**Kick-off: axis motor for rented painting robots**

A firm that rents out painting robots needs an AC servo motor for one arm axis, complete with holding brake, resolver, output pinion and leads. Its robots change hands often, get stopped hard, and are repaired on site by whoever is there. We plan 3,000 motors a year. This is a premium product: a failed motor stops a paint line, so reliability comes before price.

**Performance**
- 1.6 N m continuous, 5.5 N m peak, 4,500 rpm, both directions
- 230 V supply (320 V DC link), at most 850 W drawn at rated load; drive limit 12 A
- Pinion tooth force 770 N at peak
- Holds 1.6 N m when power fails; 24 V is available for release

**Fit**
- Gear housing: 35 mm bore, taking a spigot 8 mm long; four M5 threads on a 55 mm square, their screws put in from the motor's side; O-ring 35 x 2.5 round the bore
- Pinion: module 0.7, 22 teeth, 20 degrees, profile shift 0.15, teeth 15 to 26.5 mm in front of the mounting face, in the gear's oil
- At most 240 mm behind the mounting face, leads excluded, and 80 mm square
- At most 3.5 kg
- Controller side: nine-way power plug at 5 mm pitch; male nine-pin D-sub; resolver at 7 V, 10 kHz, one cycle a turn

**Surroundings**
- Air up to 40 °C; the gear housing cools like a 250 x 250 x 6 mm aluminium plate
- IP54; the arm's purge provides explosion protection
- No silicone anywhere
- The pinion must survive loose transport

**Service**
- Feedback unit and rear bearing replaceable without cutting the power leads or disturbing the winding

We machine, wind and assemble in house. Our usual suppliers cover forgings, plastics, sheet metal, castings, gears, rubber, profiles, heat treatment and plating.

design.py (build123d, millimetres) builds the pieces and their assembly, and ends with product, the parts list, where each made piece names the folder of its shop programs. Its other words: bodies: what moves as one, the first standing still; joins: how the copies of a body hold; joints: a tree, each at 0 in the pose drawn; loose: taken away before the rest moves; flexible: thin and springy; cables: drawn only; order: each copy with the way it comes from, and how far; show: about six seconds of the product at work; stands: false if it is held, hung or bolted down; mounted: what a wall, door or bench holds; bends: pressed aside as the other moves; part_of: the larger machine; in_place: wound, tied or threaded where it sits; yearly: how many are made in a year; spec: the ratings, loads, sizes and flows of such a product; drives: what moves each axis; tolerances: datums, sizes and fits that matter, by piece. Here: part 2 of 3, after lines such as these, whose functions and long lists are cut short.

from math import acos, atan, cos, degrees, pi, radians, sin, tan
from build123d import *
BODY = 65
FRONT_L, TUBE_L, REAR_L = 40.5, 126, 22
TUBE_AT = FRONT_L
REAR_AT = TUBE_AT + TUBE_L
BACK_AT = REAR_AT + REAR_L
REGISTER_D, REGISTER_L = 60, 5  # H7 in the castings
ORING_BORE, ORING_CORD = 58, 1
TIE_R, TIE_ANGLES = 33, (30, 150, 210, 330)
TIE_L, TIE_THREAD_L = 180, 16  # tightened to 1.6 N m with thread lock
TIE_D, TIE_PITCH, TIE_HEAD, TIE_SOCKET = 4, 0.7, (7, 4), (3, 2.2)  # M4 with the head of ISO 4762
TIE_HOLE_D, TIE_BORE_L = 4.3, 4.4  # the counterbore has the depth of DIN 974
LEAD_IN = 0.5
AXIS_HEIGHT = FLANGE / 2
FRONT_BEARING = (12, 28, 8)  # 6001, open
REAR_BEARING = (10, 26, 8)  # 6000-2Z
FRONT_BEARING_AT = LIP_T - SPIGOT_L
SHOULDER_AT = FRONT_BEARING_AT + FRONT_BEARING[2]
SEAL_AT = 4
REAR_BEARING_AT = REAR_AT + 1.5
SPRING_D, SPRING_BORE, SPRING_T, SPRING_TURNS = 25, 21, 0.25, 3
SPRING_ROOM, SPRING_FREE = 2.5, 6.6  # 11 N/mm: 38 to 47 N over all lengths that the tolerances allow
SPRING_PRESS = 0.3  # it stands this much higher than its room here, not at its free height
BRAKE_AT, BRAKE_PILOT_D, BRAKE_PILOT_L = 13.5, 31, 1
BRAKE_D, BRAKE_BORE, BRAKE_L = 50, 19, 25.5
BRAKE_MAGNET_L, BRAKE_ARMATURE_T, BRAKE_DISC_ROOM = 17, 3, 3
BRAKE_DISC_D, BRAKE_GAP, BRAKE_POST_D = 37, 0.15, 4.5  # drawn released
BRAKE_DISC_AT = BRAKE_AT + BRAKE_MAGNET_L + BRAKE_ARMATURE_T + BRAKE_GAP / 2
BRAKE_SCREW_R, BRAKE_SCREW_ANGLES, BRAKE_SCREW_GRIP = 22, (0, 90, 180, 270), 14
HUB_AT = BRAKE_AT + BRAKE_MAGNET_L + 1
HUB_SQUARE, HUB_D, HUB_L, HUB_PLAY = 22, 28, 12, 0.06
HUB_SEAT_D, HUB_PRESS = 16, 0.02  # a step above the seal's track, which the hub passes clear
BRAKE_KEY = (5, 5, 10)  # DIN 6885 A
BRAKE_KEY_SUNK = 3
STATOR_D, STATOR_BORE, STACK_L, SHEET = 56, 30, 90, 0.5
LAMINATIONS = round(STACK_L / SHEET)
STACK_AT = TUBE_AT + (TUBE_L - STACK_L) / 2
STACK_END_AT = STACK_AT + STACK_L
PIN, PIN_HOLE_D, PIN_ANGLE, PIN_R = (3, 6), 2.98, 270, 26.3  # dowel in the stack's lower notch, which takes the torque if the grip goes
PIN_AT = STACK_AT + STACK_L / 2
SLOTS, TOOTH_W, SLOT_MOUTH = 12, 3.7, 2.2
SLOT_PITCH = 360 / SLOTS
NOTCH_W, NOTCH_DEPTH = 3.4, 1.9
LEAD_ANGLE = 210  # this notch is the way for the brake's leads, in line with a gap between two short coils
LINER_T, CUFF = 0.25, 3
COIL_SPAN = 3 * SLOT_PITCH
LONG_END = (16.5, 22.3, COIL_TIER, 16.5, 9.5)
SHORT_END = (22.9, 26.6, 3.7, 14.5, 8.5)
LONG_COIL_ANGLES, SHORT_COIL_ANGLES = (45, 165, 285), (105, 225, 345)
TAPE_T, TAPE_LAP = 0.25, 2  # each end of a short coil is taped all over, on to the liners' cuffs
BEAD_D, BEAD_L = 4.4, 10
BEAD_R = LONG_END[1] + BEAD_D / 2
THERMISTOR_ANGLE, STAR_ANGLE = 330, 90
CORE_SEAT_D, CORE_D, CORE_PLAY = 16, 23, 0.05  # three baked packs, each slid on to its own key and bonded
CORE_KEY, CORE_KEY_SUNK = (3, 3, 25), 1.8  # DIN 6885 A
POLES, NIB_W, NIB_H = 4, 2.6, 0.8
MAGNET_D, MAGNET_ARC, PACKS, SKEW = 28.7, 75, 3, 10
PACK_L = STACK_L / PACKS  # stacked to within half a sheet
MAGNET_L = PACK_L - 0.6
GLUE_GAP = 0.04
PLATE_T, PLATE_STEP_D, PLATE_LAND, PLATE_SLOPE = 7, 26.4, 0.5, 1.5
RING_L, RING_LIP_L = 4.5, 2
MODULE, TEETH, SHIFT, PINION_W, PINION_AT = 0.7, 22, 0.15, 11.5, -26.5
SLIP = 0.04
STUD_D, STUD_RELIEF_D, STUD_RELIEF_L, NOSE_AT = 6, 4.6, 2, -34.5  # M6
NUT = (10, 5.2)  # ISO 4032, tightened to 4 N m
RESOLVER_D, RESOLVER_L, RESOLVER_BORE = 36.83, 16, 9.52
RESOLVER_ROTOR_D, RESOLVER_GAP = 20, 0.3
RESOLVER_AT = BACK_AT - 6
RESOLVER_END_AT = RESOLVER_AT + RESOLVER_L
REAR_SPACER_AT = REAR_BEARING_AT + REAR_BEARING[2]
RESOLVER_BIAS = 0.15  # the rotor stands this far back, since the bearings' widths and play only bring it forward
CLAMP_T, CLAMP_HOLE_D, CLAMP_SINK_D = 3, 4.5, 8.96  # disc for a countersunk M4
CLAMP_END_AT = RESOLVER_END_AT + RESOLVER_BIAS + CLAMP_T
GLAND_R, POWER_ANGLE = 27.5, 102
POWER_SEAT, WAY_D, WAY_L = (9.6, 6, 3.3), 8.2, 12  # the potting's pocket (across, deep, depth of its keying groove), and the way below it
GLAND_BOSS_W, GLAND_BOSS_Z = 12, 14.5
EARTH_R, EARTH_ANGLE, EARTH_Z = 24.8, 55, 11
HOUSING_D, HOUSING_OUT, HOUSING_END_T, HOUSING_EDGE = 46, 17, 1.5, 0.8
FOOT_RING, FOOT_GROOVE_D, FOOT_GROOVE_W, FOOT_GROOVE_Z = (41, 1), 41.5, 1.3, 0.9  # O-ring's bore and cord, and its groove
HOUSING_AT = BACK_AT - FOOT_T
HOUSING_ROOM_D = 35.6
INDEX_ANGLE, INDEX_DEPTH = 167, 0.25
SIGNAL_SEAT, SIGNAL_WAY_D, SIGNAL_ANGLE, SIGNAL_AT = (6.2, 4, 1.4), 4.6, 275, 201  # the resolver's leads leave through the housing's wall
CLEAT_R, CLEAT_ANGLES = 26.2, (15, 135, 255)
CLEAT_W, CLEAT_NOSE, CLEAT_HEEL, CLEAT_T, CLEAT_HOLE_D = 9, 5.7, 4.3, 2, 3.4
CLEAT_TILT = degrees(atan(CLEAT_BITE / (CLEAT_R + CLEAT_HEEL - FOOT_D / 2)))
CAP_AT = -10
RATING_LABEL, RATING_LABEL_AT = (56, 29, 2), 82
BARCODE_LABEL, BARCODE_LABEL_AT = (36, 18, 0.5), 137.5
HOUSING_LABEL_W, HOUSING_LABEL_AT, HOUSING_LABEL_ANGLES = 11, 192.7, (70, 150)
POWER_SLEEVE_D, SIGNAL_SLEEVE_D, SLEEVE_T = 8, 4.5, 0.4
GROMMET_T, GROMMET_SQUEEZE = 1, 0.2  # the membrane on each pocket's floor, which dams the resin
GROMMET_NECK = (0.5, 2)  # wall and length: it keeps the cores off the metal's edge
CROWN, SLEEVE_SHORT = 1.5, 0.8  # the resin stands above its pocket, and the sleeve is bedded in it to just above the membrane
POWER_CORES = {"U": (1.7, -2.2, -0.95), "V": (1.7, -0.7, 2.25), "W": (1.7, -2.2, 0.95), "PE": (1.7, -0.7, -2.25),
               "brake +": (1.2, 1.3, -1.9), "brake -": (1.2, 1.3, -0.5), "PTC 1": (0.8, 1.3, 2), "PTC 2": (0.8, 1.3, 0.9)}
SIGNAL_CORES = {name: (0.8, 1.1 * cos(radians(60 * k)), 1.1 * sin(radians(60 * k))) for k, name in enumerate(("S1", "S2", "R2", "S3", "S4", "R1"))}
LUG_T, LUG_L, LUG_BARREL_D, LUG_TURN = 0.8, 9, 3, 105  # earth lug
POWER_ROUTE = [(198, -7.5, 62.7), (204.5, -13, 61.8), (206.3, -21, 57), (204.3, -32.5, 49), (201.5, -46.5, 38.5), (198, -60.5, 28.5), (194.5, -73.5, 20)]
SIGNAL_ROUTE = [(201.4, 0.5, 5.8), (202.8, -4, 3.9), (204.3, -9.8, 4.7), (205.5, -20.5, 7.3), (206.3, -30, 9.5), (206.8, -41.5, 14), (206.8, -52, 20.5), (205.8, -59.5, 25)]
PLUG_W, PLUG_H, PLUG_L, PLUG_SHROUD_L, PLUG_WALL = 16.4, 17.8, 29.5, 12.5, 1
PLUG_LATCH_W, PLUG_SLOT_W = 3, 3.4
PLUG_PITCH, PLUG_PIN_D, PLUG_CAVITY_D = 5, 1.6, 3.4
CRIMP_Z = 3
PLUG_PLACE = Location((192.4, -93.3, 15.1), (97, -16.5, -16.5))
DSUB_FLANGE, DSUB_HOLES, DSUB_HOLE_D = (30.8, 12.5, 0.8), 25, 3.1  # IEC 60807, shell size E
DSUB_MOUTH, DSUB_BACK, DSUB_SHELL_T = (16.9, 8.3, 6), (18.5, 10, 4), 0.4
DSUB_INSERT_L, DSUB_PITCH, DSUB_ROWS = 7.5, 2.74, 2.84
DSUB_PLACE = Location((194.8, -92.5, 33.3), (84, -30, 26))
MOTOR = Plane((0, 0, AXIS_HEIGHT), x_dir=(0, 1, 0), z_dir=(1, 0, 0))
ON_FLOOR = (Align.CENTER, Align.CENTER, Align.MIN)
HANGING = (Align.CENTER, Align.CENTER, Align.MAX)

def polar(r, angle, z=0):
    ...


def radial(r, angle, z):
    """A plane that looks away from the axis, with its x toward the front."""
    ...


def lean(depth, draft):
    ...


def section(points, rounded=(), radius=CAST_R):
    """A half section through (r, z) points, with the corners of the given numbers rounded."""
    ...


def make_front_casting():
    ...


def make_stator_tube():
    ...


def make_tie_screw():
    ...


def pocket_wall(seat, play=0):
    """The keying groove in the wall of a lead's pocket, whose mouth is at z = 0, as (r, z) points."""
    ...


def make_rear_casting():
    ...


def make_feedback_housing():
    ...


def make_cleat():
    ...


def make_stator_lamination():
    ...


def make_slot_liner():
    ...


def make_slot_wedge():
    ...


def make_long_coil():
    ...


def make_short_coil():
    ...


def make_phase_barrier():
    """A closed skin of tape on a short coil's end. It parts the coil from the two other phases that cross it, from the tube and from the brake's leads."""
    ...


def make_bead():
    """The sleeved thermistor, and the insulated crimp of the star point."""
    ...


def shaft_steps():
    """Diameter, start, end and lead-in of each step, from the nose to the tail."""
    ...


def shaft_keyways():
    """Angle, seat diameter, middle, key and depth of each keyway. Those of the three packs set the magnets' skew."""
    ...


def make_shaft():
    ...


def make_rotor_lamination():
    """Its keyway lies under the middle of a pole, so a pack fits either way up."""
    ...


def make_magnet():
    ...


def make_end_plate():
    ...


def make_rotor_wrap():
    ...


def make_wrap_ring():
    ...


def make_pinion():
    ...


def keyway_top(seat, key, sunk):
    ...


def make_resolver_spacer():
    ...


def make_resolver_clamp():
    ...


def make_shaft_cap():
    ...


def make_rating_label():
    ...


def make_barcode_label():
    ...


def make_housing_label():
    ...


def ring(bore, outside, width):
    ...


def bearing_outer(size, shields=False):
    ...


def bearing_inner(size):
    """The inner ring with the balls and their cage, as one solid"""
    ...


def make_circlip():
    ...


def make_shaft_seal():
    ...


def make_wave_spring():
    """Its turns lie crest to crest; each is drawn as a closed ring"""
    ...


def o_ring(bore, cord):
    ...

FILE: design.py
def make_brake_field():
    """Magnet, armature, posts and end plate. Springs press the armature on the disc when the 24 V goes off."""
    r, pilot_r, bore_r, hub_r, pilot = BRAKE_D / 2, (BRAKE_PILOT_D - SLIP) / 2, BRAKE_BORE / 2, HUB_D / 2 + 0.5, -BRAKE_PILOT_L
    face = BRAKE_MAGNET_L + BRAKE_ARMATURE_T
    plate = face + BRAKE_DISC_ROOM
    with BuildPart() as field:
        revolve(section([(bore_r, pilot), (pilot_r - 0.3, pilot), (pilot_r, pilot + 0.3), (pilot_r, 0), (r - 0.3, 0), (r, 0.3), (r, BRAKE_MAGNET_L), (r - 0.5, BRAKE_MAGNET_L),
                         (r - 0.5, face), (hub_r, face), (hub_r, BRAKE_MAGNET_L), (bore_r, BRAKE_MAGNET_L)]), Axis.Z)
        with Locations([polar(BRAKE_SCREW_R, angle + 45, face) for angle in BRAKE_SCREW_ANGLES]):
            Cylinder(BRAKE_POST_D / 2, BRAKE_DISC_ROOM, align=ON_FLOOR)
        revolve(section([(hub_r, plate), (r, plate), (r, BRAKE_L), (hub_r, BRAKE_L)]), Axis.Z)
        with Locations([polar(BRAKE_SCREW_R, angle) for angle in BRAKE_SCREW_ANGLES]):
            Cylinder(1.7, BRAKE_SCREW_GRIP, align=ON_FLOOR, mode=Mode.SUBTRACT)
        with BuildSketch(Plane.XY.offset(BRAKE_SCREW_GRIP)):
            with PolarLocations(r, len(BRAKE_SCREW_ANGLES)):
                SlotCenterToCenter(2 * (r - BRAKE_SCREW_R), 6.2)
        extrude(amount=BRAKE_L, mode=Mode.SUBTRACT)
    return field.part


def hub_square(play=0):
    with BuildSketch() as square:
        Rectangle(HUB_SQUARE + play, HUB_SQUARE + play, rotation=45)
        Circle(HUB_D / 2 + play, mode=Mode.INTERSECT)
    return square.sketch


def make_brake_disc():
    hole = hub_square(HUB_PLAY)
    with BuildPart() as disc:
        with BuildSketch():
            Circle(BRAKE_DISC_D / 2)
            add(hole, mode=Mode.SUBTRACT)
        extrude(amount=BRAKE_DISC_ROOM - BRAKE_GAP)
    return disc.part


def make_brake_hub():
    bore_r = (HUB_SEAT_D - HUB_PRESS) / 2
    with BuildPart() as hub:
        extrude(hub_square(), HUB_L)
        chamfer(hub.edges().group_by(Axis.Z)[0], LEAD_IN)
        revolve(section([(0, 0), (bore_r, 0), (bore_r, HUB_L - LEAD_IN), (bore_r + LEAD_IN, HUB_L), (0, HUB_L)]), Axis.Z, mode=Mode.SUBTRACT)
        Box(keyway_top(HUB_SEAT_D, BRAKE_KEY, BRAKE_KEY_SUNK), BRAKE_KEY[0], HUB_L, align=(Align.MIN, Align.CENTER, Align.MIN), mode=Mode.SUBTRACT)
    return hub.part


def make_resolver_stator():
    r, bore_r, groove_r, rim, groove = RESOLVER_D / 2, RESOLVER_ROTOR_D / 2 + RESOLVER_GAP, 17.15, 2.4, 2
    half = [(bore_r, 0), (r, 0), (r, rim), (groove_r, rim), (groove_r, rim + groove), (r, rim + groove)]
    with BuildPart() as stator:
        revolve(section(half + [(x, RESOLVER_L - z) for x, z in reversed(half)]), Axis.Z)
    return stator.part


def make_resolver_rotor():
    return ring(RESOLVER_BORE, RESOLVER_ROTOR_D, RESOLVER_L)


def key(width, height, length):
    with BuildPart() as part:
        with BuildSketch(Plane.YZ):
            SlotOverall(length, width, rotation=90)
        extrude(amount=height)
    return part.part


def screw(d, length, head_d, head_h, socket, dome=0):
    with BuildPart() as part:
        Cylinder(head_d / 2, head_h, align=ON_FLOOR)
        if dome:
            chamfer(part.edges().sort_by(Axis.Z)[-1], dome)
        Cylinder(d / 2, length, align=HANGING)
        with BuildSketch(Plane.XY.offset(head_h)):
            RegularPolygon(socket / 2, 6, major_radius=False)
        extrude(amount=-0.55 * head_h, mode=Mode.SUBTRACT)
    return part.part


def countersunk_screw(d, length, head_d, socket):
    with BuildPart() as part:
        revolve(section([(0, 0), (head_d / 2, 0), (d / 2, (d - head_d) / 2), (d / 2, -length), (0, -length)]), Axis.Z)
        with BuildSketch():
            RegularPolygon(socket / 2, 6, major_radius=False)
        extrude(amount=-0.6 * socket, mode=Mode.SUBTRACT)
    return part.part


def make_stator_pin():
    with BuildPart() as pin:
        Cylinder(PIN[0] / 2, PIN[1], align=ON_FLOOR)
        chamfer(pin.edges().filter_by(GeomType.CIRCLE), 0.3)
    return pin.part


def make_nut():
    with BuildPart() as nut:
        with BuildSketch():
            RegularPolygon(NUT[0] / 2, 6, major_radius=False)
            Circle(STUD_D / 2, mode=Mode.SUBTRACT)
        extrude(amount=NUT[1])
        flat, corner = NUT[0] / 2, 0.6 * NUT[0]
        revolve(section([(0, 0), (flat, 0), (corner, 0.8), (corner, NUT[1] - 0.8), (flat, NUT[1]), (0, NUT[1])]), Axis.Z, mode=Mode.INTERSECT)
    return nut.part


def make_earth_lug():
    with BuildPart() as lug:
        with BuildSketch():
            Circle(2.9)
            Rectangle(LUG_L - 3, 2.4, align=(Align.MIN, Align.CENTER))
            Circle(1.6, mode=Mode.SUBTRACT)
        extrude(amount=LUG_T)
        with BuildSketch(Plane.YZ.offset(LUG_L)):
            with Locations((0, LUG_BARREL_D / 2)):
                Circle(LUG_BARREL_D / 2)
        extrude(amount=-4.5)
    return lug.part


def pierced(d, cores, play=0):
    with BuildSketch() as disc:
        Circle(d / 2)
        for core, x, y in cores.values():
            with Locations((x, y)):
                Circle((core + play) / 2, mode=Mode.SUBTRACT)
    return disc.sketch


def grommet(seat, way_d, cores):
    """A rubber membrane on the pocket's floor, pierced for each core, with a neck that lines the way below it."""
    wall, length = GROMMET_NECK
    with BuildPart() as part:
        extrude(Pos(0, 0, -seat[1]) * pierced(seat[0] + GROMMET_SQUEEZE, cores, GLUE_GAP), GROMMET_T)
        with BuildSketch(Plane.XY.offset(-seat[1])):
            Circle(way_d / 2)
            Circle(way_d / 2 - wall, mode=Mode.SUBTRACT)
        extrude(amount=-length)
    return part.part


def sleeve_depth(seat):
    return seat[1] - GROMMET_T - SLEEVE_SHORT


def potting(sleeve_d, seat, cores):
    """Resin that fills the pocket above the membrane. It bonds the cores and the sleeve's end, and hands a pull on to the keying groove."""
    r, floor, bedded = (seat[0] - GLUE_GAP) / 2, GROMMET_T - seat[1], -sleeve_depth(seat)
    outer, inner = (sleeve_d + GLUE_GAP) / 2, (sleeve_d - GLUE_GAP) / 2 - SLEEVE_T
    with BuildPart() as part:
        revolve(section([(0, floor), (r, floor), *pocket_wall(seat, GLUE_GAP)[::-1], (r, 0), (outer + 0.3, CROWN), (outer, CROWN), (outer, bedded), (inner, bedded), (inner, CROWN), (0, CROWN)]), Axis.Z)
        extrude(Pos(0, 0, floor) * pierced(2 * seat[0], cores, GLUE_GAP), CROWN - floor, mode=Mode.INTERSECT)
    return part.part


def sleeve_line(gland, seat, route):
    """A sleeve's middle line: straight through its potting, then along its route."""
    depth = sleeve_depth(seat)
    straight = [gland.from_local_coords((0, 0, z)) for z in (-depth, -depth / 2, 0, CROWN)]
    last = Vector(route[-1]) - Vector(route[-2])
    return Edge.make_spline([*straight, *map(Vector, route)], tangents=[gland.z_dir, last.normalized()], scale=False)


def sleeve(d, line):
    with BuildPart() as part:
        with BuildSketch(Plane(line @ 0, z_dir=line % 0)):
            Circle(d / 2)
            Circle(d / 2 - SLEEVE_T, mode=Mode.SUBTRACT)
        sweep(path=line)
    return part.part


def make_power_plug():
    solid = PLUG_L - PLUG_SHROUD_L
    with BuildPart() as plug:
        Box(PLUG_W - 0.6, PLUG_H - 0.6, solid, align=ON_FLOOR)
        with BuildSketch(Plane.XY.offset(solid)):
            RectangleRounded(PLUG_W, PLUG_H, 0.6)
            Rectangle(PLUG_W - 2 * PLUG_WALL, PLUG_H - 2 * PLUG_WALL, mode=Mode.SUBTRACT)
            # slots beside the two latches
            with GridLocations(PLUG_LATCH_W + PLUG_SLOT_W, PLUG_H, 2, 2):
                Rectangle(PLUG_SLOT_W, 2 * PLUG_WALL + 0.2, mode=Mode.SUBTRACT)
        extrude(amount=PLUG_SHROUD_L)
        # guide ribs on the shroud's corners
        with Locations((0, 0, PLUG_L)):
            with GridLocations(PLUG_W - 1.6, PLUG_H, 2, 2):
                Box(1.4, 1.4, 7, align=HANGING)
        # round ears for a hood at the rear corners
        with GridLocations(PLUG_W - 3, PLUG_H, 2, 2):
            Cylinder(1.3, 2.5, align=ON_FLOOR)
        # a latch above and below: tongue with its sloped tip, two pivots, and the thumb pad
        for side in (1, -1):
            wall = side * PLUG_H / 2
            tongue = [(-0.5, 5), (1.2, 5), (1.2, PLUG_L - 2.5), (0.5, PLUG_L + 1), (-0.5, PLUG_L + 1)]
            pad = [(-0.5, 4), (1.2, 4), (2.4, 5.5), (2.4, 8), (-0.5, 8)]
            for outline, width in ((tongue, PLUG_LATCH_W), (pad, 2 * PLUG_LATCH_W)):
                with BuildSketch(Plane.YZ):
                    Polygon(*[(wall + side * y, z) for y, z in outline[::side]], align=None)
                extrude(amount=width / 2, both=True)
            with Locations((0, wall, solid - 3)):
                Box(PLUG_LATCH_W + 4, 2, 2.5, align=ON_FLOOR)
        with GridLocations(PLUG_PITCH, PLUG_PITCH, 3, 3):
            Cylinder(PLUG_CAVITY_D / 2, solid, align=ON_FLOOR, mode=Mode.SUBTRACT)
    return plug.part


def make_power_pin():
    r, solid = PLUG_PIN_D / 2, PLUG_L - PLUG_SHROUD_L
    with BuildPart() as pin:
        revolve(section([(0, CRIMP_Z), (1.2, CRIMP_Z), (1.2, 10), (PLUG_CAVITY_D / 2, 10), (PLUG_CAVITY_D / 2, solid - 1), (r, solid - 1), (r, PLUG_L - 1.6), (r / 2, PLUG_L - 1),
                         (0, PLUG_L - 1)]), Axis.Z)
    return pin.part


def d_shape(z, width, height, grow=0):
    with BuildSketch(Plane.XY.offset(z)) as shape:
        Trapezoid(width + 0.8 + 2 * grow, height + 2 * grow, 80, rotation=180)
        fillet(shape.vertices(), 2.4 + grow)
    return shape.sketch


def make_dsub_shell():
    length, height, t = DSUB_FLANGE
    with BuildPart() as shell:
        with BuildSketch():
            RectangleRounded(length, height, 1.2)
            with GridLocations(DSUB_HOLES, 1, 2, 1):
                Circle(DSUB_HOLE_D / 2, mode=Mode.SUBTRACT)
        extrude(amount=-t)
        # eyelets that hold the two halves of the shell together, and the step at the mouth's foot
        with BuildSketch():
            with GridLocations(DSUB_HOLES, 1, 2, 1):
                Circle(DSUB_HOLE_D / 2 + 0.7)
                Circle(DSUB_HOLE_D / 2, mode=Mode.SUBTRACT)
        extrude(amount=DSUB_SHELL_T)
        extrude(d_shape(0, *DSUB_BACK[:2], DSUB_SHELL_T), DSUB_SHELL_T, dir=(0, 0, 1))
        extrude(d_shape(0, *DSUB_MOUTH[:2], DSUB_SHELL_T), DSUB_MOUTH[2], dir=(0, 0, 1))
        extrude(d_shape(-t, *DSUB_BACK[:2], DSUB_SHELL_T), DSUB_BACK[2], dir=(0, 0, -1))
        extrude(d_shape(-t, *DSUB_MOUTH[:2]), DSUB_MOUTH[2] + t, dir=(0, 0, 1), mode=Mode.SUBTRACT)
        extrude(d_shape(-t, *DSUB_BACK[:2]), DSUB_BACK[2], dir=(0, 0, -1), mode=Mode.SUBTRACT)
        # earthing dimples
        with Locations((0, 0, DSUB_MOUTH[2] / 2)):
            with GridLocations(4, DSUB_MOUTH[1], 3, 2):
                Box(2, 0.6, 2.6)
            with GridLocations(4, DSUB_MOUTH[1] + 2 * DSUB_SHELL_T, 3, 2):
                Box(1.6, 0.5, 2.2, mode=Mode.SUBTRACT)
    return shell.part


def dsub_ways():
    """Pins 1 to 5 and 6 to 9."""
    return [((k - 2) * DSUB_PITCH, DSUB_ROWS / 2) for k in range(5)] + [((k - 1.5) * DSUB_PITCH, -DSUB_ROWS / 2) for k in range(4)]


def make_dsub_insert():
    t = DSUB_FLANGE[2]
    with BuildPart() as insert:
        extrude(d_shape(-t, *DSUB_BACK[:2]), DSUB_INSERT_L - t, dir=(0, 0, -1))
        extrude(d_shape(-t, *DSUB_MOUTH[:2]), t, dir=(0, 0, 1))
        with Locations(dsub_ways()):
            Cylinder(0.9, DSUB_INSERT_L, align=HANGING, mode=Mode.SUBTRACT)
    return insert.part


def make_signal_pin():
    with BuildPart() as pin:
        revolve(section([(0, 1 - DSUB_INSERT_L), (0.9, 1 - DSUB_INSERT_L), (0.9, 0), (0.5, 0), (0.5, 5.2), (0.25, 5.6), (0, 5.6)]), Axis.Z)
    return pin.part


# ---------------------------------------------------------------- places

def at(z, turn=0, r=0, flip=False):
    """A place on the motor: z from the flange face, turned about the axis and r out from it."""
    return MOTOR.location * Rot(0, 0, turn) * Pos(r, 0, z) * Rot(180 * flip, 0, 0)


def on_side(z):
    return Plane((z, -BODY / 2, AXIS_HEIGHT), x_dir=(1, 0, 0), z_dir=(0, -1, 0)).location


POWER_GLAND = Plane(at(BACK_AT, POWER_ANGLE, GLAND_R))
SIGNAL_GLAND = Plane(MOTOR.location * radial(HOUSING_D / 2, SIGNAL_ANGLE, SIGNAL_AT).location)
POWER_LINE, SIGNAL_LINE = sleeve_line(POWER_GLAND, POWER_SEAT, POWER_ROUTE), sleeve_line(SIGNAL_GLAND, SIGNAL_SEAT, SIGNAL_ROUTE)
CLEAT_AT = BACK_AT + lean(CLEAT_HEEL, CLEAT_TILT)
COIL_TOP_AT = STACK_END_AT + LONG_END[3]
MAGNET_PLACES = [(STACK_AT + (k + 0.5) * PACK_L, SKEW * k + pole * 360 / POLES) for k in range(PACKS) for pole in range(POLES)]
SLOT_ANGLES = [SLOT_PITCH * (k + 0.5) for k in range(SLOTS)]
POWER_WAYS = {"U": (-1, 1), "V": (0, 1), "W": (1, 1), "PE": (1, 0), "brake +": (0, 0), "brake -": (-1, 0), "PTC 1": (-1, -1), "PTC 2": (0, -1)}
SIGNAL_WAYS = {"S1": 0, "S2": 1, "R2": 2, "S3": 5, "S4": 6, "R1": 7}

if __name__ == "__main__":
    stator_lamination, rotor_lamination, magnet = make_stator_lamination(), make_rotor_lamination(), make_magnet()
    liner, wedge, barrier, long_coil, short_coil = make_slot_liner(), make_slot_wedge(), make_phase_barrier(), make_long_coil(), make_short_coil()
    end_plate, wrap_ring, cleat = make_end_plate(), make_wrap_ring(), make_cleat()
    power_pin, signal_pin = make_power_pin(), make_signal_pin()
    tie_screw, brake_screw, cleat_screw = make_tie_screw(), screw(3, 20, 5.5, 3, 2.5), screw(3, 8, 5.7, 1.65, 2, 1.2)
    core_key = key(*CORE_KEY)
    assembly = Compound(children=[
        at(0) * make_front_casting(),  # Front casting-1
        at(TUBE_AT) * make_stator_tube(),  # Stator tube-1
        at(REAR_AT) * make_rear_casting(),  # Rear casting-1
        at(HOUSING_AT, INDEX_ANGLE) * make_feedback_housing(),  # Feedback housing-1
        *[at(TIE_BORE_L, angle, TIE_R, flip=True) * tie_screw for angle in TIE_ANGLES],  # Tie screw
        at(REAR_AT + REGISTER_L / 2) * o_ring(ORING_BORE, ORING_CORD),  # Register O-ring-1
        at(HOUSING_AT + FOOT_GROOVE_Z + FOOT_GROOVE_W / 2) * o_ring(*FOOT_RING),  # Housing O-ring-1
        *[at(STACK_AT + k * SHEET) * stator_lamination for k in range(LAMINATIONS)],  # Stator lamination
        MOTOR.location * radial(PIN_R, PIN_ANGLE, PIN_AT).location * make_stator_pin(),  # Stator pin-1
        *[at(STACK_AT - CUFF, angle) * liner for angle in SLOT_ANGLES],  # Slot liner
        *[at(STACK_AT - CUFF, angle) * wedge for angle in SLOT_ANGLES],  # Slot wedge
        *[at(STACK_AT, angle) * long_coil for angle in LONG_COIL_ANGLES],  # Long stator coil
        *[at(STACK_AT, angle) * short_coil for angle in SHORT_COIL_ANGLES],  # Short stator coil
        *[place * barrier for angle in SHORT_COIL_ANGLES for place in (at(STACK_AT, angle + COIL_SPAN, flip=True), at(STACK_END_AT, angle))],  # Phase barrier
        at(COIL_TOP_AT - BEAD_L, THERMISTOR_ANGLE, BEAD_R) * make_bead(),  # Thermistor-1
        at(COIL_TOP_AT - BEAD_L, STAR_ANGLE, BEAD_R) * make_bead(),  # Star point crimp-1
        at(0) * make_shaft(),  # Shaft-1
        *[at(middle, angle, seat / 2 - sunk) * core_key for angle, seat, middle, _, sunk in shaft_keyways()[1:]],  # Core key
        *[at(STACK_AT + k * SHEET, SKEW * (k * PACKS // LAMINATIONS)) * rotor_lamination for k in range(LAMINATIONS)],  # Rotor lamination
        *[at(middle - MAGNET_L / 2, angle - MAGNET_ARC / 2) * magnet for middle, angle in MAGNET_PLACES],  # Rotor magnet
        at(STACK_AT, flip=True) * end_plate,  # End plate-1
        at(STACK_END_AT) * end_plate,  # End plate-2
        at(STACK_AT) * make_rotor_wrap(),  # Rotor wrap-1
        at(STACK_AT - PLATE_T + RING_L, flip=True) * wrap_ring,  # Wrap ring-1
        at(STACK_END_AT + PLATE_T - RING_L) * wrap_ring,  # Wrap ring-2
        at(FRONT_BEARING_AT) * bearing_outer(FRONT_BEARING),  # Front bearing outer ring-1
        at(FRONT_BEARING_AT) * bearing_inner(FRONT_BEARING),  # Front bearing inner ring-1
        at(SHOULDER_AT) * make_circlip(),  # Circlip-1
        at(SEAL_AT) * make_shaft_seal(),  # Shaft seal-1
        at(REAR_BEARING_AT) * bearing_outer(REAR_BEARING, shields=True),  # Rear bearing outer ring-1
        at(REAR_BEARING_AT) * bearing_inner(REAR_BEARING),  # Rear bearing inner ring-1
        at(REAR_SPACER_AT - SPRING_PRESS / 2) * make_wave_spring(),  # Wave spring-1
        at(BRAKE_AT) * make_brake_field(),  # Brake field-1
        at(BRAKE_DISC_AT) * make_brake_disc(),  # Brake disc-1
        *[at(BRAKE_AT + BRAKE_SCREW_GRIP, angle, BRAKE_SCREW_R) * brake_screw for angle in BRAKE_SCREW_ANGLES],  # Brake screw, thread lock
        at(HUB_AT) * make_brake_hub(),  # Brake hub-1
        at(HUB_AT + HUB_L / 2, 0, HUB_SEAT_D / 2 - BRAKE_KEY_SUNK) * key(*BRAKE_KEY),  # Brake key-1
        at(PINION_AT) * make_pinion(),  # Pinion-1
        at(PINION_AT, flip=True) * make_nut(),  # Pinion nut, thread lock-1
        at(CAP_AT) * make_shaft_cap(),  # Shaft cap-1
        at(REAR_SPACER_AT) * make_resolver_spacer(),  # Resolver spacer-1
        at(RESOLVER_AT + RESOLVER_BIAS) * make_resolver_rotor(),  # Resolver rotor-1
        at(CLAMP_END_AT, flip=True) * make_resolver_clamp(),  # Resolver clamp-1
        at(CLAMP_END_AT) * countersunk_screw(4, 12, CLAMP_SINK_D, 2.5),  # Resolver screw, thread lock-1
        at(RESOLVER_AT) * make_resolver_stator(),  # Resolver stator-1
        *[at(CLEAT_AT, angle, CLEAT_R) * Rot(0, CLEAT_TILT, 0) * cleat for angle in CLEAT_ANGLES],  # Cleat
        *[at(CLEAT_AT + CLEAT_T, angle, CLEAT_R) * cleat_screw for angle in CLEAT_ANGLES],  # Cleat screw, thread lock
        at(REAR_AT + EARTH_Z, EARTH_ANGLE, EARTH_R, flip=True) * Rot(0, 0, -LUG_TURN) * make_earth_lug(),  # Earth lug-1
        at(REAR_AT + EARTH_Z - LUG_T, EARTH_ANGLE, EARTH_R, flip=True) * screw(3, 6, 5.7, 1.65, 2, 1.2),  # Earth screw, thread lock-1
        POWER_GLAND.location * grommet(POWER_SEAT, WAY_D, POWER_CORES),  # Power grommet-1
        SIGNAL_GLAND.location * grommet(SIGNAL_SEAT, SIGNAL_WAY_D, SIGNAL_CORES),  # Signal grommet-1
        POWER_GLAND.location * potting(POWER_SLEEVE_D, POWER_SEAT, POWER_CORES),  # Power potting-1
        SIGNAL_GLAND.location * potting(SIGNAL_SLEEVE_D, SIGNAL_SEAT, SIGNAL_CORES),  # Signal potting-1
        Location() * sleeve(POWER_SLEEVE_D, POWER_LINE),  # Power sleeve-1
        Location() * sleeve(SIGNAL_SLEEVE_D, SIGNAL_LINE),  # Signal sleeve-1
        PLUG_PLACE * make_power_plug(),  # Power plug-1
        *[PLUG_PLACE * Pos(x * PLUG_PITCH, y * PLUG_PITCH) * power_pin for x, y in POWER_WAYS.values()],  # Power pin
        DSUB_PLACE * make_dsub_shell(),  # Signal plug shell-1
        DSUB_PLACE * make_dsub_insert(),  # Signal plug insert-1
        *[DSUB_PLACE * Pos(*dsub_ways()[k]) * signal_pin for k in SIGNAL_WAYS.values()],  # Signal pin
        on_side(RATING_LABEL_AT) * make_rating_label(),  # Rating label-1
        on_side(BARCODE_LABEL_AT) * make_barcode_label(),  # Barcode label-1
        at(HOUSING_LABEL_AT, HOUSING_LABEL_ANGLES[0]) * make_housing_label(),  # Housing label-1
    ])


# ---------------------------------------------------------------- wiring

def world(point):
    return MOTOR.from_local_coords(point)


def heading(way):
    return MOTOR.from_local_coords(way) - MOTOR.origin


def knot(point, way):
    return ["frame", [round(v, 2) for v in point], [round(v, 3) for v in Vector(way).normalized()]]


def inside(r, angle, z, out=0, round_=0, back=1):
    """A point of a wire inside the motor, heading outward, round the axis and to the rear by these shares."""
    return knot(world(polar(r, angle, z)), heading(polar(out, angle, back) + polar(round_, angle + 90)))


def in_sleeve(line, gland, x, y, steps=20):
    """A wire's points along a sleeve, in the lane that leaves the gland at x, y."""
    across, points = gland.x_dir, []
    for k in range(steps + 1):
        way = line % (k / steps)
        across = (across - way * across.dot(way)).normalized()
        points.append(knot(line @ (k / steps) + across * x + way.cross(across) * y, way))
    return points


def into(place, x, y, z, lead=4):
    way = (place * Pos(0, 0, 1)).position - place.position
    return [knot((place * Pos(x, y, depth)).position, way) for depth in (z - lead, z)]


def round_the_hub(first, last, r, z):
    """A wire's points on a circle round the rear bearing's hub, between two angles."""
    steps = max(round(abs(last - first) / 25), 1)
    return [inside(r, first + (last - first) * k / steps, z, round_=1 if last > first else -1, back=0) for k in range(steps + 1)]


def link(start, end, r, height):
    """Sleeved winding wire from one coil end to another, or to the star point; each is (radius, angle, z)."""
    reach = 17 if end[1] > start[1] else -17
    return wire(1, "copper", [inside(*start), *round_the_hub(start[1] + reach, end[1] - reach, r, COIL_TOP_AT + height), inside(*end, back=-1)])


def on_long(angle):
    return sum(LONG_END[:2]) / 2, angle, COIL_TOP_AT


def on_short(angle):
    return sum(SHORT_END[:2]) / 2, angle, STACK_END_AT + SHORT_END[3] + TAPE_T


def wire(d, colour, through):
    return {"d": d, "finish": f"{colour} plastic", "through": through}


def lane(gland, x, y, z):
    return knot(gland.from_local_coords((x, y, z)), gland.z_dir)


def power_wire(name, colour, start, slack=()):
    d, outward, round_ = POWER_CORES[name]
    x, y = (v * PLUG_PITCH for v in POWER_WAYS[name])
    way = lane(POWER_GLAND, outward, round_, GLAND_BOSS_Z - REAR_L - 1)
    return wire(d, colour, [*start, way, *in_sleeve(POWER_LINE, POWER_GLAND, outward, round_), *slack, *into(PLUG_PLACE, x, y, CRIMP_Z)])


def service_loop(name, start, r, height):
    """A lead from the stator lies a third of a turn or more round the hub. Turning the rear casting unwinds it, so that the casting comes off with its potting whole."""
    last = POWER_ANGLE + degrees(POWER_CORES[name][2] / GLAND_R) + 22
    return [inside(*start), *round_the_hub(start[1] - 20, last, r, COIL_TOP_AT + height)]


def brake_lead(name, side, height):
    r, angle = STATOR_D / 2 - NOTCH_DEPTH + 0.75, LEAD_ANGLE + 1.5 * side
    return [inside(BRAKE_D / 2, angle, BRAKE_AT + 4, out=0.8), *[inside(r, angle, z) for z in (BRAKE_AT + 10, TUBE_AT, STACK_AT, STACK_END_AT)],
            *service_loop(name, (r, angle, COIL_TOP_AT - 2), r, height)]


def signal_wire(name, colour, slack=()):
    d, x, y = SIGNAL_CORES[name]
    start = knot(SIGNAL_GLAND.from_local_coords((SIGNAL_AT - RESOLVER_END_AT, y, 0.9 * x - 11.2)), SIGNAL_GLAND.z_dir - SIGNAL_GLAND.x_dir * 0.7)
    way = lane(SIGNAL_GLAND, x, y, (HOUSING_ROOM_D - HOUSING_D) / 2 - 0.5)
    return wire(d, colour, [start, way, *in_sleeve(SIGNAL_LINE, SIGNAL_GLAND, x, y), *slack, *into(DSUB_PLACE, *dsub_ways()[SIGNAL_WAYS[name]], 1 - DSUB_INSERT_L, 3)])


LUG_END = polar(EARTH_R, EARTH_ANGLE, REAR_AT + EARTH_Z - LUG_BARREL_D / 2) + polar(LUG_L, EARTH_ANGLE + LUG_TURN)

# Rails, all from the robot's controller, whose stop circuit cuts the phases and the brake's supply:
#   U, V, W: the axis drive, 320 V link, 3.4 A rated, 12 A peak at 0.47 N m an ampere hot; the drive limits the current; 0.75 mm2 from the power plug
#   PE: 0.75 mm2 from the power plug to its own screw in the rear casting
#   brake: 24 V, 0.42 A to release; 0.25 mm2 from the power plug through the notch in the stack
#   PTC: the drive's temperature input, 2.5 V; 0.14 mm2 from the power plug
#   resolver: 7 V, 10 kHz, 50 mA on R1 and R2; S1 to S4 go to the measuring board; 0.08 mm2 from the D-sub
# Each phase has two opposite coils in series, and enters each at its lower angle: U at 225 and 45, V at 285 and 105, W at 345 and 165.
# A phase has 1.18 ohm cold. At 1.6 N m the copper loses 62 W; with iron, seal and brake the winding rises 95 K on a flange plate 250 x 250 x 6, of the 105 K of class F.
# All leads have ETFE insulation for 600 V, etched where they are potted. Links and leads are laced to the coil ends as far as the brake's notch
CABLES = [
    power_wire("U", "black", service_loop("U", on_short(232), 24.7, 4.8)),
    link(on_short(308), on_long(410), 21, 3.6),
    link(on_long(130), (BEAD_R - 1, STAR_ANGLE + 1, COIL_TOP_AT), 21, 3.8),
    power_wire("V", "red", service_loop("V", on_long(290), 23.5, 8.6)),
    link(on_long(10), on_short(112), 19.6, 5),
    link(on_short(188), (BEAD_R + 0.8, STAR_ANGLE + 1, COIL_TOP_AT), 22.6, 3),
    power_wire("W", "white", service_loop("W", on_short(352), 24.7, 6.7)),
    link(on_short(68), on_long(170), 21, 6.2),
    link(on_long(250), (BEAD_R, STAR_ANGLE - 2, COIL_TOP_AT), 18.3, 4),
    power_wire("PE", "green", [knot(world(LUG_END), heading(polar(1, EARTH_ANGLE + LUG_TURN)))]),
    power_wire("brake +", "red", brake_lead("brake +", 1, 4.4)),
    power_wire("brake -", "#d8d8d8", brake_lead("brake -", -1, 3.1)),
    power_wire("PTC 1", "yellow", service_loop("PTC 1", (BEAD_R + 1.3, THERMISTOR_ANGLE + 1.5, COIL_TOP_AT), 26.8, 6.8), [knot((181, -80, 10.5), (0, -1, -0.5))]),
    power_wire("PTC 2", "yellow", service_loop("PTC 2", (BEAD_R + 1.3, THERMISTOR_ANGLE - 1.5, COIL_TOP_AT), 26.8, 5.8), [knot((189, -82, 12), (-0.2, -1, -0.5))]),
    signal_wire("S1", "red"),
    signal_wire("S2", "yellow"),
    signal_wire("R2", "#e8c020"),
    signal_wire("S3", "black"),
    signal_wire("S4", "blue"),
    signal_wire("R1", "#f05030", [knot((206.5, -70.5, 30.5), (-0.1, -1, 0.1))]),
]


def copies(name, count):
    return [f"{name}-{k + 1}" for k in range(count)]


def put(names, side=1, travel=60, **how):
    """One step of assembly, along the axis from the rear (1) or from the front (-1)."""
    return {"put": [names] if isinstance(names, str) else names, "from": [side, 0, 0], "travel": travel, **how}


def from_side(name, angle, travel=15):
    return {"put": [name], "from": list(heading(polar(1, angle))), "travel": travel}


def stack(name, sheets):
    """Laminations are stacked on a mandrel that has their keyway or notches, and baked into one."""
    return {"group": name, "steps": [{"put": sheets[:1]}, *[put(sheet, travel=10) for sheet in sheets[1:]]]}


def pack_steps(k):
    name = f"rotor pack {k + 1}"
    return [from_side(CORE_KEYS[k], SKEW * k), stack(name, ROTOR_STACK[k * PACK_SHEETS:(k + 1) * PACK_SHEETS]), put(f"@{name}", travel=150)]


def slots_of(angle):
    return [SLOT_ANGLES.index((angle + turn) % 360) for turn in (0, COIL_SPAN)]


def winding_steps(coils, angles):
    """The coils are wound on formers and drawn in through the slots' mouths, with their wedges close behind"""
    return [step for name, angle in zip(coils, angles) for step in ({"put": [name], "in_place": "wound"}, {"put": [WEDGES[k] for k in slots_of(angle)], "in_place": "threaded"})]


STATOR_STACK, ROTOR_STACK = copies("Stator lamination", LAMINATIONS), copies("Rotor lamination", LAMINATIONS)
LINERS, WEDGES, BARRIERS = copies("Slot liner", SLOTS), copies("Slot wedge", SLOTS), copies("Phase barrier", 6)
LONG_COILS, SHORT_COILS, MAGNETS = copies("Long stator coil", 3), copies("Short stator coil", 3), copies("Rotor magnet", len(MAGNET_PLACES))
COIL_PLACES = list(zip(LONG_COILS + SHORT_COILS, LONG_COIL_ANGLES + SHORT_COIL_ANGLES))
CORE_KEYS, PACK_SHEETS = copies("Core key", PACKS), LAMINATIONS // PACKS
POWER_PINS, SIGNAL_PINS = copies("Power pin", len(POWER_WAYS)), copies("Signal pin", len(SIGNAL_WAYS))
CLEATS = copies("Cleat", len(CLEAT_ANGLES))
PLUG_BACK, DSUB_BACKWARD = (list((place * Pos(0, 0, -1)).position - place.position) for place in (PLUG_PLACE, DSUB_PLACE))
COIL = {"bought": "enamelled copper wire 0.71 mm, class 200, wound as a coil of 47 turns", "material": "copper", "finish": "copper", "grams": 48}
BRAKE = "spring-applied holding brake 2 N m, 24 V 10 W, 50 x 25.5"
OPEN_BEARING = {"bought": "deep-groove ball bearing 6001 C3 open, 12 x 28 x 8", "material": "bearing steel 100Cr6", "finish": "steel", "grams": 10.5}
SHIELDED_BEARING = {"bought": "deep-groove ball bearing 6000-2Z C3 with grease for 150 C, 10 x 26 x 8", "material": "bearing steel 100Cr6", "finish": "steel", "grams": 9.5}
POTTING = {"bought": "polyurethane potting resin, class F", "material": "TPU", "finish": "grey plastic", "grams": 0.2}
DSUB = "D-sub plug DE-9 for crimp pins"
J6 = [-0.005, 0.011]  # ISO 286 band of the spigot

product = {
    "name": "AC servo motor with brake and resolver for a robot axis",
    "yearly": 3000,
    "part_of": "painting robot",
    "stands": False,
    "mounted": ["Front casting-1"],  # four M5 screws of the robot hold its flange to the axis gear
    "pieces": {
        "Front casting": {"folder": "front_casting", "material": "aluminium A380", "finish": "aluminium"},
        "Stator tube": {"folder": "stator_tube", "material": "aluminium 6063-T6", "finish": "aluminium"},
        "Rear casting": {"folder": "rear_casting", "material": "aluminium A380", "finish": "aluminium"},
        "Feedback housing": {"folder": "feedback_housing", "material": "free-cutting steel 11SMnPb30", "finish": "nickel"},
        "Tie screw": {"folder": "tie_screw", "material": "bolt steel 23MnB4", "finish": "zinc steel",
                      "threads": [{"male": True, "d": TIE_D, "pitch": TIE_PITCH, "from": [0, 0, -TIE_L], "to": [0, 0, TIE_THREAD_L - TIE_L]}]},
        "Cleat": {"folder": "cleat", "material": "structural steel S355", "finish": "zinc steel"},
        "Stator lamination": {"folder": "stator_lamination", "material": "electrical steel M400-50A", "finish": "steel"},
        # Liners and wedges are a class F laminate of polyester film and fleece
        "Slot liner": {"folder": "slot_liner", "material": "PET", "finish": "white plastic"},
        "Slot wedge": {"folder": "slot_wedge", "material": "PET", "finish": "white plastic", "flexible": True},
        "Shaft": {"folder": "shaft", "material": "alloy steel 42CrMo4", "finish": "steel", "threads": [{"male": True, "d": STUD_D, "pitch": 1, "from": [0, 0, NOSE_AT], "to": [0, 0, shaft_steps()["stud"][2]]}]},
        "Rotor lamination": {"folder": "rotor_lamination", "material": "electrical steel M400-50A", "finish": "steel"},
        "End plate": {"folder": "end_plate", "material": "brass C360", "finish": "brass"},
        "Wrap ring": {"folder": "wrap_ring", "material": "stainless steel 303", "finish": "stainless steel"},
        "Pinion": {"folder": "pinion", "material": "case-hardening steel 16MnCr5", "finish": "steel"},
        "Resolver spacer": {"folder": "resolver_spacer", "material": "stainless steel 303", "finish": "stainless steel"},
        "Resolver clamp": {"folder": "resolver_clamp", "material": "stainless steel 303", "finish": "stainless steel"},
        "Shaft cap": {"folder": "shaft_cap", "material": "rubber NBR", "finish": "black rubber", "flexible": True},
        "Rating label": {"folder": "rating_label", "material": "PET", "finish": "white plastic"},
        "Barcode label": {"folder": "barcode_label", "material": "PET", "finish": "white plastic"},
        "Housing label": {"folder": "housing_label", "material": "PET", "finish": "white plastic"},
        # Only the wire and the tape are bought: the maker winds the coils, their barriers and the wrap, each drawn as one solid
        "Long stator coil": COIL,
        "Short stator coil": COIL,
        "Phase barrier": {"bought": "polyester film and glass tape 0.13 x 6, class F, wound half-lapped", "material": "PET", "finish": "white plastic", "grams": 0.5},
        "Thermistor": {"bought": "PTC thermistor 155 C, DIN 44081, sleeved", "finish": "white plastic", "grams": 1},
        "Star point crimp": {"bought": "insulated closed-end crimp terminal 1.5 mm2", "finish": "white plastic", "grams": 1},
        "Rotor magnet": {"bought": f"NdFeB N42SH arc magnet {MAGNET_D} x {CORE_D} x {MAGNET_L:.1f}, {MAGNET_ARC} degrees", "finish": "nickel", "grams": 10.6},
        "Rotor wrap": {"bought": "glass fibre banding tape in epoxy, 0.12 x 10, wound half-lapped", "finish": "#2b2f26 plastic", "grams": 4.5},
        "Front bearing outer ring": OPEN_BEARING,
        "Front bearing inner ring": OPEN_BEARING,
        "Rear bearing outer ring": SHIELDED_BEARING,
        "Rear bearing inner ring": SHIELDED_BEARING,
        "Circlip": {"bought": "internal circlip DIN 472 28 x 1.2", "material": "spring steel", "finish": "blackened steel", "flexible": True, "grams": 2},
        "Shaft seal": {"bought": "radial shaft seal DIN 3760 A 15 x 30 x 7 FKM", "material": "rubber FKM", "finish": "brown rubber", "grams": 5},
        "Wave spring": {"bought": f"crest-to-crest wave spring {SPRING_D} x {SPRING_BORE} x {SPRING_T}, {SPRING_TURNS} turns, free height {SPRING_FREE}, 45 N at {SPRING_ROOM}", "material": "spring steel", "finish": "blackened steel", "flexible": True, "grams": 0.9},
        "Register O-ring": {"bought": f"ORING {ORING_BORE}x{ORING_CORD}", "material": "rubber FKM"},
        "Housing O-ring": {"bought": f"ORING {FOOT_RING[0]}x{FOOT_RING[1]}", "material": "rubber FKM"},
        "Brake field": {"bought": BRAKE, "material": "steel", "finish": "zinc steel", "grams": 220},
        "Brake disc": {"bought": BRAKE, "material": "bakelite", "finish": "#4a3d30 plastic", "grams": 4},
        "Brake hub": {"bought": "square hub 22 for a holding brake, bore 16 with keyway", "material": "steel", "finish": "blackened steel", "grams": 24},
        "Resolver stator": {"bought": "frameless brushless resolver size 15, 7 V 10 kHz, stator", "material": "steel", "finish": "stainless steel", "grams": 50},
        "Resolver rotor": {"bought": "frameless brushless resolver size 15, rotor", "material": "steel", "finish": "steel", "grams": 20},
        "Brake screw, thread lock": {"bought": "ISO4762 M3x20"},
        "Cleat screw, thread lock": {"bought": "ISO7380 M3x8"},
        "Earth screw, thread lock": {"bought": "ISO7380 M3x6"},
        "Resolver screw, thread lock": {"bought": "ISO10642 M4x12"},
        "Pinion nut, thread lock": {"bought": "ISO4032 M6"},
        "Core key": {"bought": "parallel key DIN 6885 A 3 x 3 x 25", "material": "steel C45", "finish": "steel", "grams": 1.7},
        "Brake key": {"bought": "parallel key DIN 6885 A 5 x 5 x 10", "material": "steel C45", "finish": "steel", "grams": 1.7},
        "Stator pin": {"bought": "ISO2338 3x6"},
        "Earth lug": {"bought": "ring terminal M3 for 0.75 mm2", "material": "copper", "finish": "tin", "grams": 0.5},
        "Power grommet": {"bought": "membrane grommet with rim 9.8 and neck 8.2", "material": "rubber FKM", "finish": "grey rubber", "grams": 0.1},
        "Signal grommet": {"bought": "membrane grommet with rim 6.4 and neck 4.6", "material": "rubber FKM", "finish": "grey rubber", "grams": 0.1},
        # A paint shop bears no silicone. The potting is a thermoset, and the sleeves have a glass braid under their coat
        "Power potting": POTTING,
        "Signal potting": POTTING,
        "Power sleeve": {"bought": "polyurethane-coated glass sleeving 8 x 0.4, class F", "material": "TPU", "finish": "#dcd51a plastic", "flexible": True, "grams": 1.5},
        "Signal sleeve": {"bought": "polyurethane-coated glass sleeving 4.5 x 0.4, class F", "material": "TPU", "finish": "#dcd51a plastic", "flexible": True, "grams": 0.7},
        "Power plug": {"bought": "9-way plug housing, 5 mm pitch, 400 V 13 A", "material": "PA6 V0", "finish": "black plastic", "grams": 5},
        "Power pin": {"bought": "crimp pin contact size 16, 13 A", "material": "brass C260", "finish": "gold", "grams": 0.6},
        "Signal plug shell": {"bought": DSUB, "material": "steel", "finish": "tin", "grams": 4},
        "Signal plug insert": {"bought": DSUB, "material": "PBT-GF30 V0", "finish": "#2a2014 plastic", "grams": 1.5},
        "Signal pin": {"bought": "D-sub crimp pin contact size 20, 5 A", "material": "brass C260", "finish": "gold", "grams": 0.15},
    },
    "bodies": {
        "frame": ["Front casting-1"],
        "rotor": ["Shaft-1", *ROTOR_STACK, *MAGNETS, "End plate-1", "End plate-2", "Rotor wrap-1", "Wrap ring-1", "Wrap ring-2", "Front bearing inner ring-1", "Rear bearing inner ring-1",
                  *CORE_KEYS, "Brake disc-1", "Brake hub-1", "Brake key-1", "Pinion-1", "Pinion nut, thread lock-1",
                  "Resolver spacer-1", "Resolver rotor-1", "Resolver clamp-1", "Resolver screw, thread lock-1"],
        "cap": ["Shaft cap-1"],
    },
    "joints": [
        {"name": "shaft", "type": "hinge", "on": "frame", "moves": "rotor", "at": [0, 0, AXIS_HEIGHT], "axis": [1, 0, 0]},
        {"name": "cap", "type": "slide", "on": "rotor", "moves": "cap", "at": [CAP_AT, 0, AXIS_HEIGHT], "axis": [-1, 0, 0], "range": [0, 35], "loose": True},
    ],
    "drives": [{"joint": "shaft", "by": ["Long stator coil-1", "Rotor wrap-1"], "rated": 1.6, "peak": 5.5, "speed": 4500 * 6, "brake": True}],
    "joins": [
        # The stator's laminations are baked into one stack, which is shrunk into the hot tube
        *[[sheet, "Stator tube-1", "press"] for sheet in STATOR_STACK],
        ["Stator pin-1", "Stator tube-1", "press"],
        ["Stator tube-1", "Front casting-1", "glue"],  # anaerobic flange sealant for 150 C; the tie screws carry the load
        # The rotor's packs are driven by their keys, and bonded with retaining compound for 175 C
        *[[sheet, "Shaft-1", "glue"] for sheet in ROTOR_STACK],
        # The varnish bonds liners, wedges, barriers and winding to all that they touch
        *[[name, STATOR_STACK[0], "glue"] for name in LINERS],
        *[[WEDGES[k], name, "glue"] for name, angle in COIL_PLACES for k in slots_of(angle)],
        *[[name, LINERS[SLOT_ANGLES.index(angle)], "glue"] for name, angle in COIL_PLACES],
        *[[name, SHORT_COILS[k // 2], "glue"] for k, name in enumerate(BARRIERS)],
        ["Thermistor-1", LONG_COILS[2], "glue"], ["Star point crimp-1", LONG_COILS[0], "glue"],
        # The magnets are bonded to the core as well, and the wrap to both end plates and rings
        *[[name, "Rotor wrap-1", "glue"] for name in MAGNETS],
        *[[f"End plate-{k}", "Shaft-1", "press"] for k in (1, 2)],
        *[[f"Wrap ring-{k}", f"End plate-{k}", "press"] for k in (1, 2)],
        ["Rotor wrap-1", "End plate-1", "glue"],
        ["Front bearing inner ring-1", "Shaft-1", "press"], ["Rear bearing inner ring-1", "Shaft-1", "press"], ["Brake hub-1", "Shaft-1", "press"],
        ["Pinion-1", "Shaft-1", "press"],
        ["Circlip-1", "Front casting-1", "snap"], ["Shaft seal-1", "Front casting-1", "press"],
        ["Resolver stator-1", "Feedback housing-1", "glue"],  # retaining compound for 175 C; both are of steel and grow alike, so the cleats clamp them as one
        ["Power grommet-1", "Rear casting-1", "press"], ["Signal grommet-1", "Feedback housing-1", "press"],
        ["Power potting-1", "Rear casting-1", "glue"], ["Signal potting-1", "Feedback housing-1", "glue"],
        ["Power potting-1", "Power sleeve-1", "glue"], ["Signal potting-1", "Signal sleeve-1", "glue"],
        # The contacts latch in their cavities by small lances
        *[[pin, "Power plug-1", "press"] for pin in POWER_PINS],
        *[[pin, "Signal plug insert-1", "press"] for pin in SIGNAL_PINS],
        ["Rating label-1", "Stator tube-1", "glue"], ["Barcode label-1", "Stator tube-1", "glue"], ["Housing label-1", "Feedback housing-1", "glue"],
    ],
    "bends": [["Shaft cap-1", "Pinion-1"]],
    "cables": CABLES,
    "order": [
        {"put": ["Shaft-1"]},
        put("End plate-1", travel=155),  # both plates slide on at 250 C, and shrink
        *[step for k in range(PACKS) for step in pack_steps(k)],
        put("End plate-2"),
        *[from_side(name, angle) for name, (_, angle) in zip(MAGNETS, MAGNET_PLACES)],
        {"put": ["Rotor wrap-1"], "in_place": "wound"},
        put("Wrap ring-1", -1, 100),
        put("Wrap ring-2"),
        put(["Rear bearing outer ring-1", "Rear bearing inner ring-1"], travel=40),
        # From here to the pinion's nut the rotor stands upright in the press, the end of its tail on the anvil: each pressing force goes down the shaft, and none through balls
        from_side("Brake key-1", 0),
        put("Brake hub-1", -1, 90),
        {"group": "front end", "steps": [
            {"put": ["Front casting-1"]},
            put(["Front bearing outer ring-1", "Front bearing inner ring-1"]),
            put("Circlip-1"),
            put("Shaft seal-1"),
            put(["Brake field-1", "Brake disc-1"]),
            put(copies("Brake screw, thread lock", len(BRAKE_SCREW_ANGLES))),
        ]},
        put("@front end", -1, 80),  # the brake stays on and keeps its disc centred; its square is lined up with the hub, both in view, before a sleeve presses the front bearing's inner ring home
        put("Pinion-1", -1, 35),  # pressed on at 150 C
        put("Pinion nut, thread lock-1", -1, 15),
        {"group": "stator", "steps": [
            {"put": ["Stator tube-1"]},
            {"group": "wound stack", "steps": [
                *stack("stator pack", STATOR_STACK)["steps"],  # the baked stack is ground outside, true to its bore
                put(LINERS, travel=100),
                *winding_steps(SHORT_COILS, SHORT_COIL_ANGLES),
                {"put": BARRIERS, "in_place": "wound"},
                *winding_steps(LONG_COILS, LONG_COIL_ANGLES),
                put(["Thermistor-1", "Star point crimp-1"], travel=20),
            ]},
            put("@wound stack", travel=135),
            from_side("Stator pin-1", PIN_ANGLE),
            put("Register O-ring-1", travel=15),
        ]},
        # With the flange down and a centre in the shaft's tail, the stator is lowered over the rotor on guide posts
        put("@stator", travel=165),  # with both its ends open to view, the brake's leads are pushed through their straight notch, and drawn taut as the tube seats
        {"group": "rear end", "steps": [
            {"put": ["Rear casting-1"]},
            put("Earth lug-1", -1, 25),
            put("Earth screw, thread lock-1", -1, 25),
            put("Wave spring-1", -1, 25),
            put("Power grommet-1", travel=15),
        ]},
        put("@rear end", travel=45),  # the leads go through the membrane first; a third of a turn of the casting lays their loop round the hub
        put(copies("Tie screw", len(TIE_ANGLES)), -1, 190),
        put("Resolver spacer-1", travel=35),
        put("Resolver rotor-1", travel=25),
        put("Resolver clamp-1", travel=15),
        put("Resolver screw, thread lock-1", travel=20),
        {"group": "feedback", "steps": [{"put": ["Feedback housing-1"]}, put("Housing O-ring-1", -1, 15), put("Resolver stator-1", -1, 25), from_side("Signal grommet-1", SIGNAL_ANGLE)]},
        put("@feedback", travel=30),  # turned until the resolver reads zero on the locked rotor
        *[from_side(name, angle) for name, angle in zip(CLEATS, CLEAT_ANGLES)],
        put(copies("Cleat screw, thread lock", len(CLEATS)), travel=30),
        from_side("Housing label-1", sum(HOUSING_LABEL_ANGLES) / 2),
        # After the electrical test each pocket in turn is stood upright and filled from outside, on to its membrane; the sleeve then slides down the cores into the wet resin
        *[step for lead in ("Power", "Signal") for step in ({"put": [f"{lead} potting-1"], "in_place": "poured"}, {"put": [f"{lead} sleeve-1"], "in_place": "threaded"})],
        {"group": "power plug", "steps": [{"put": ["Power plug-1"]}, {"put": POWER_PINS, "from": PLUG_BACK, "travel": 35}]},
        {"put": ["@power plug"], "from": [-v for v in PLUG_BACK], "travel": 30},
        {"group": "signal plug", "steps": [{"put": ["Signal plug shell-1", "Signal plug insert-1"]}, {"put": SIGNAL_PINS, "from": DSUB_BACKWARD, "travel": 20}]},
        {"put": ["@signal plug"], "from": [0, 0, 1], "travel": 30},
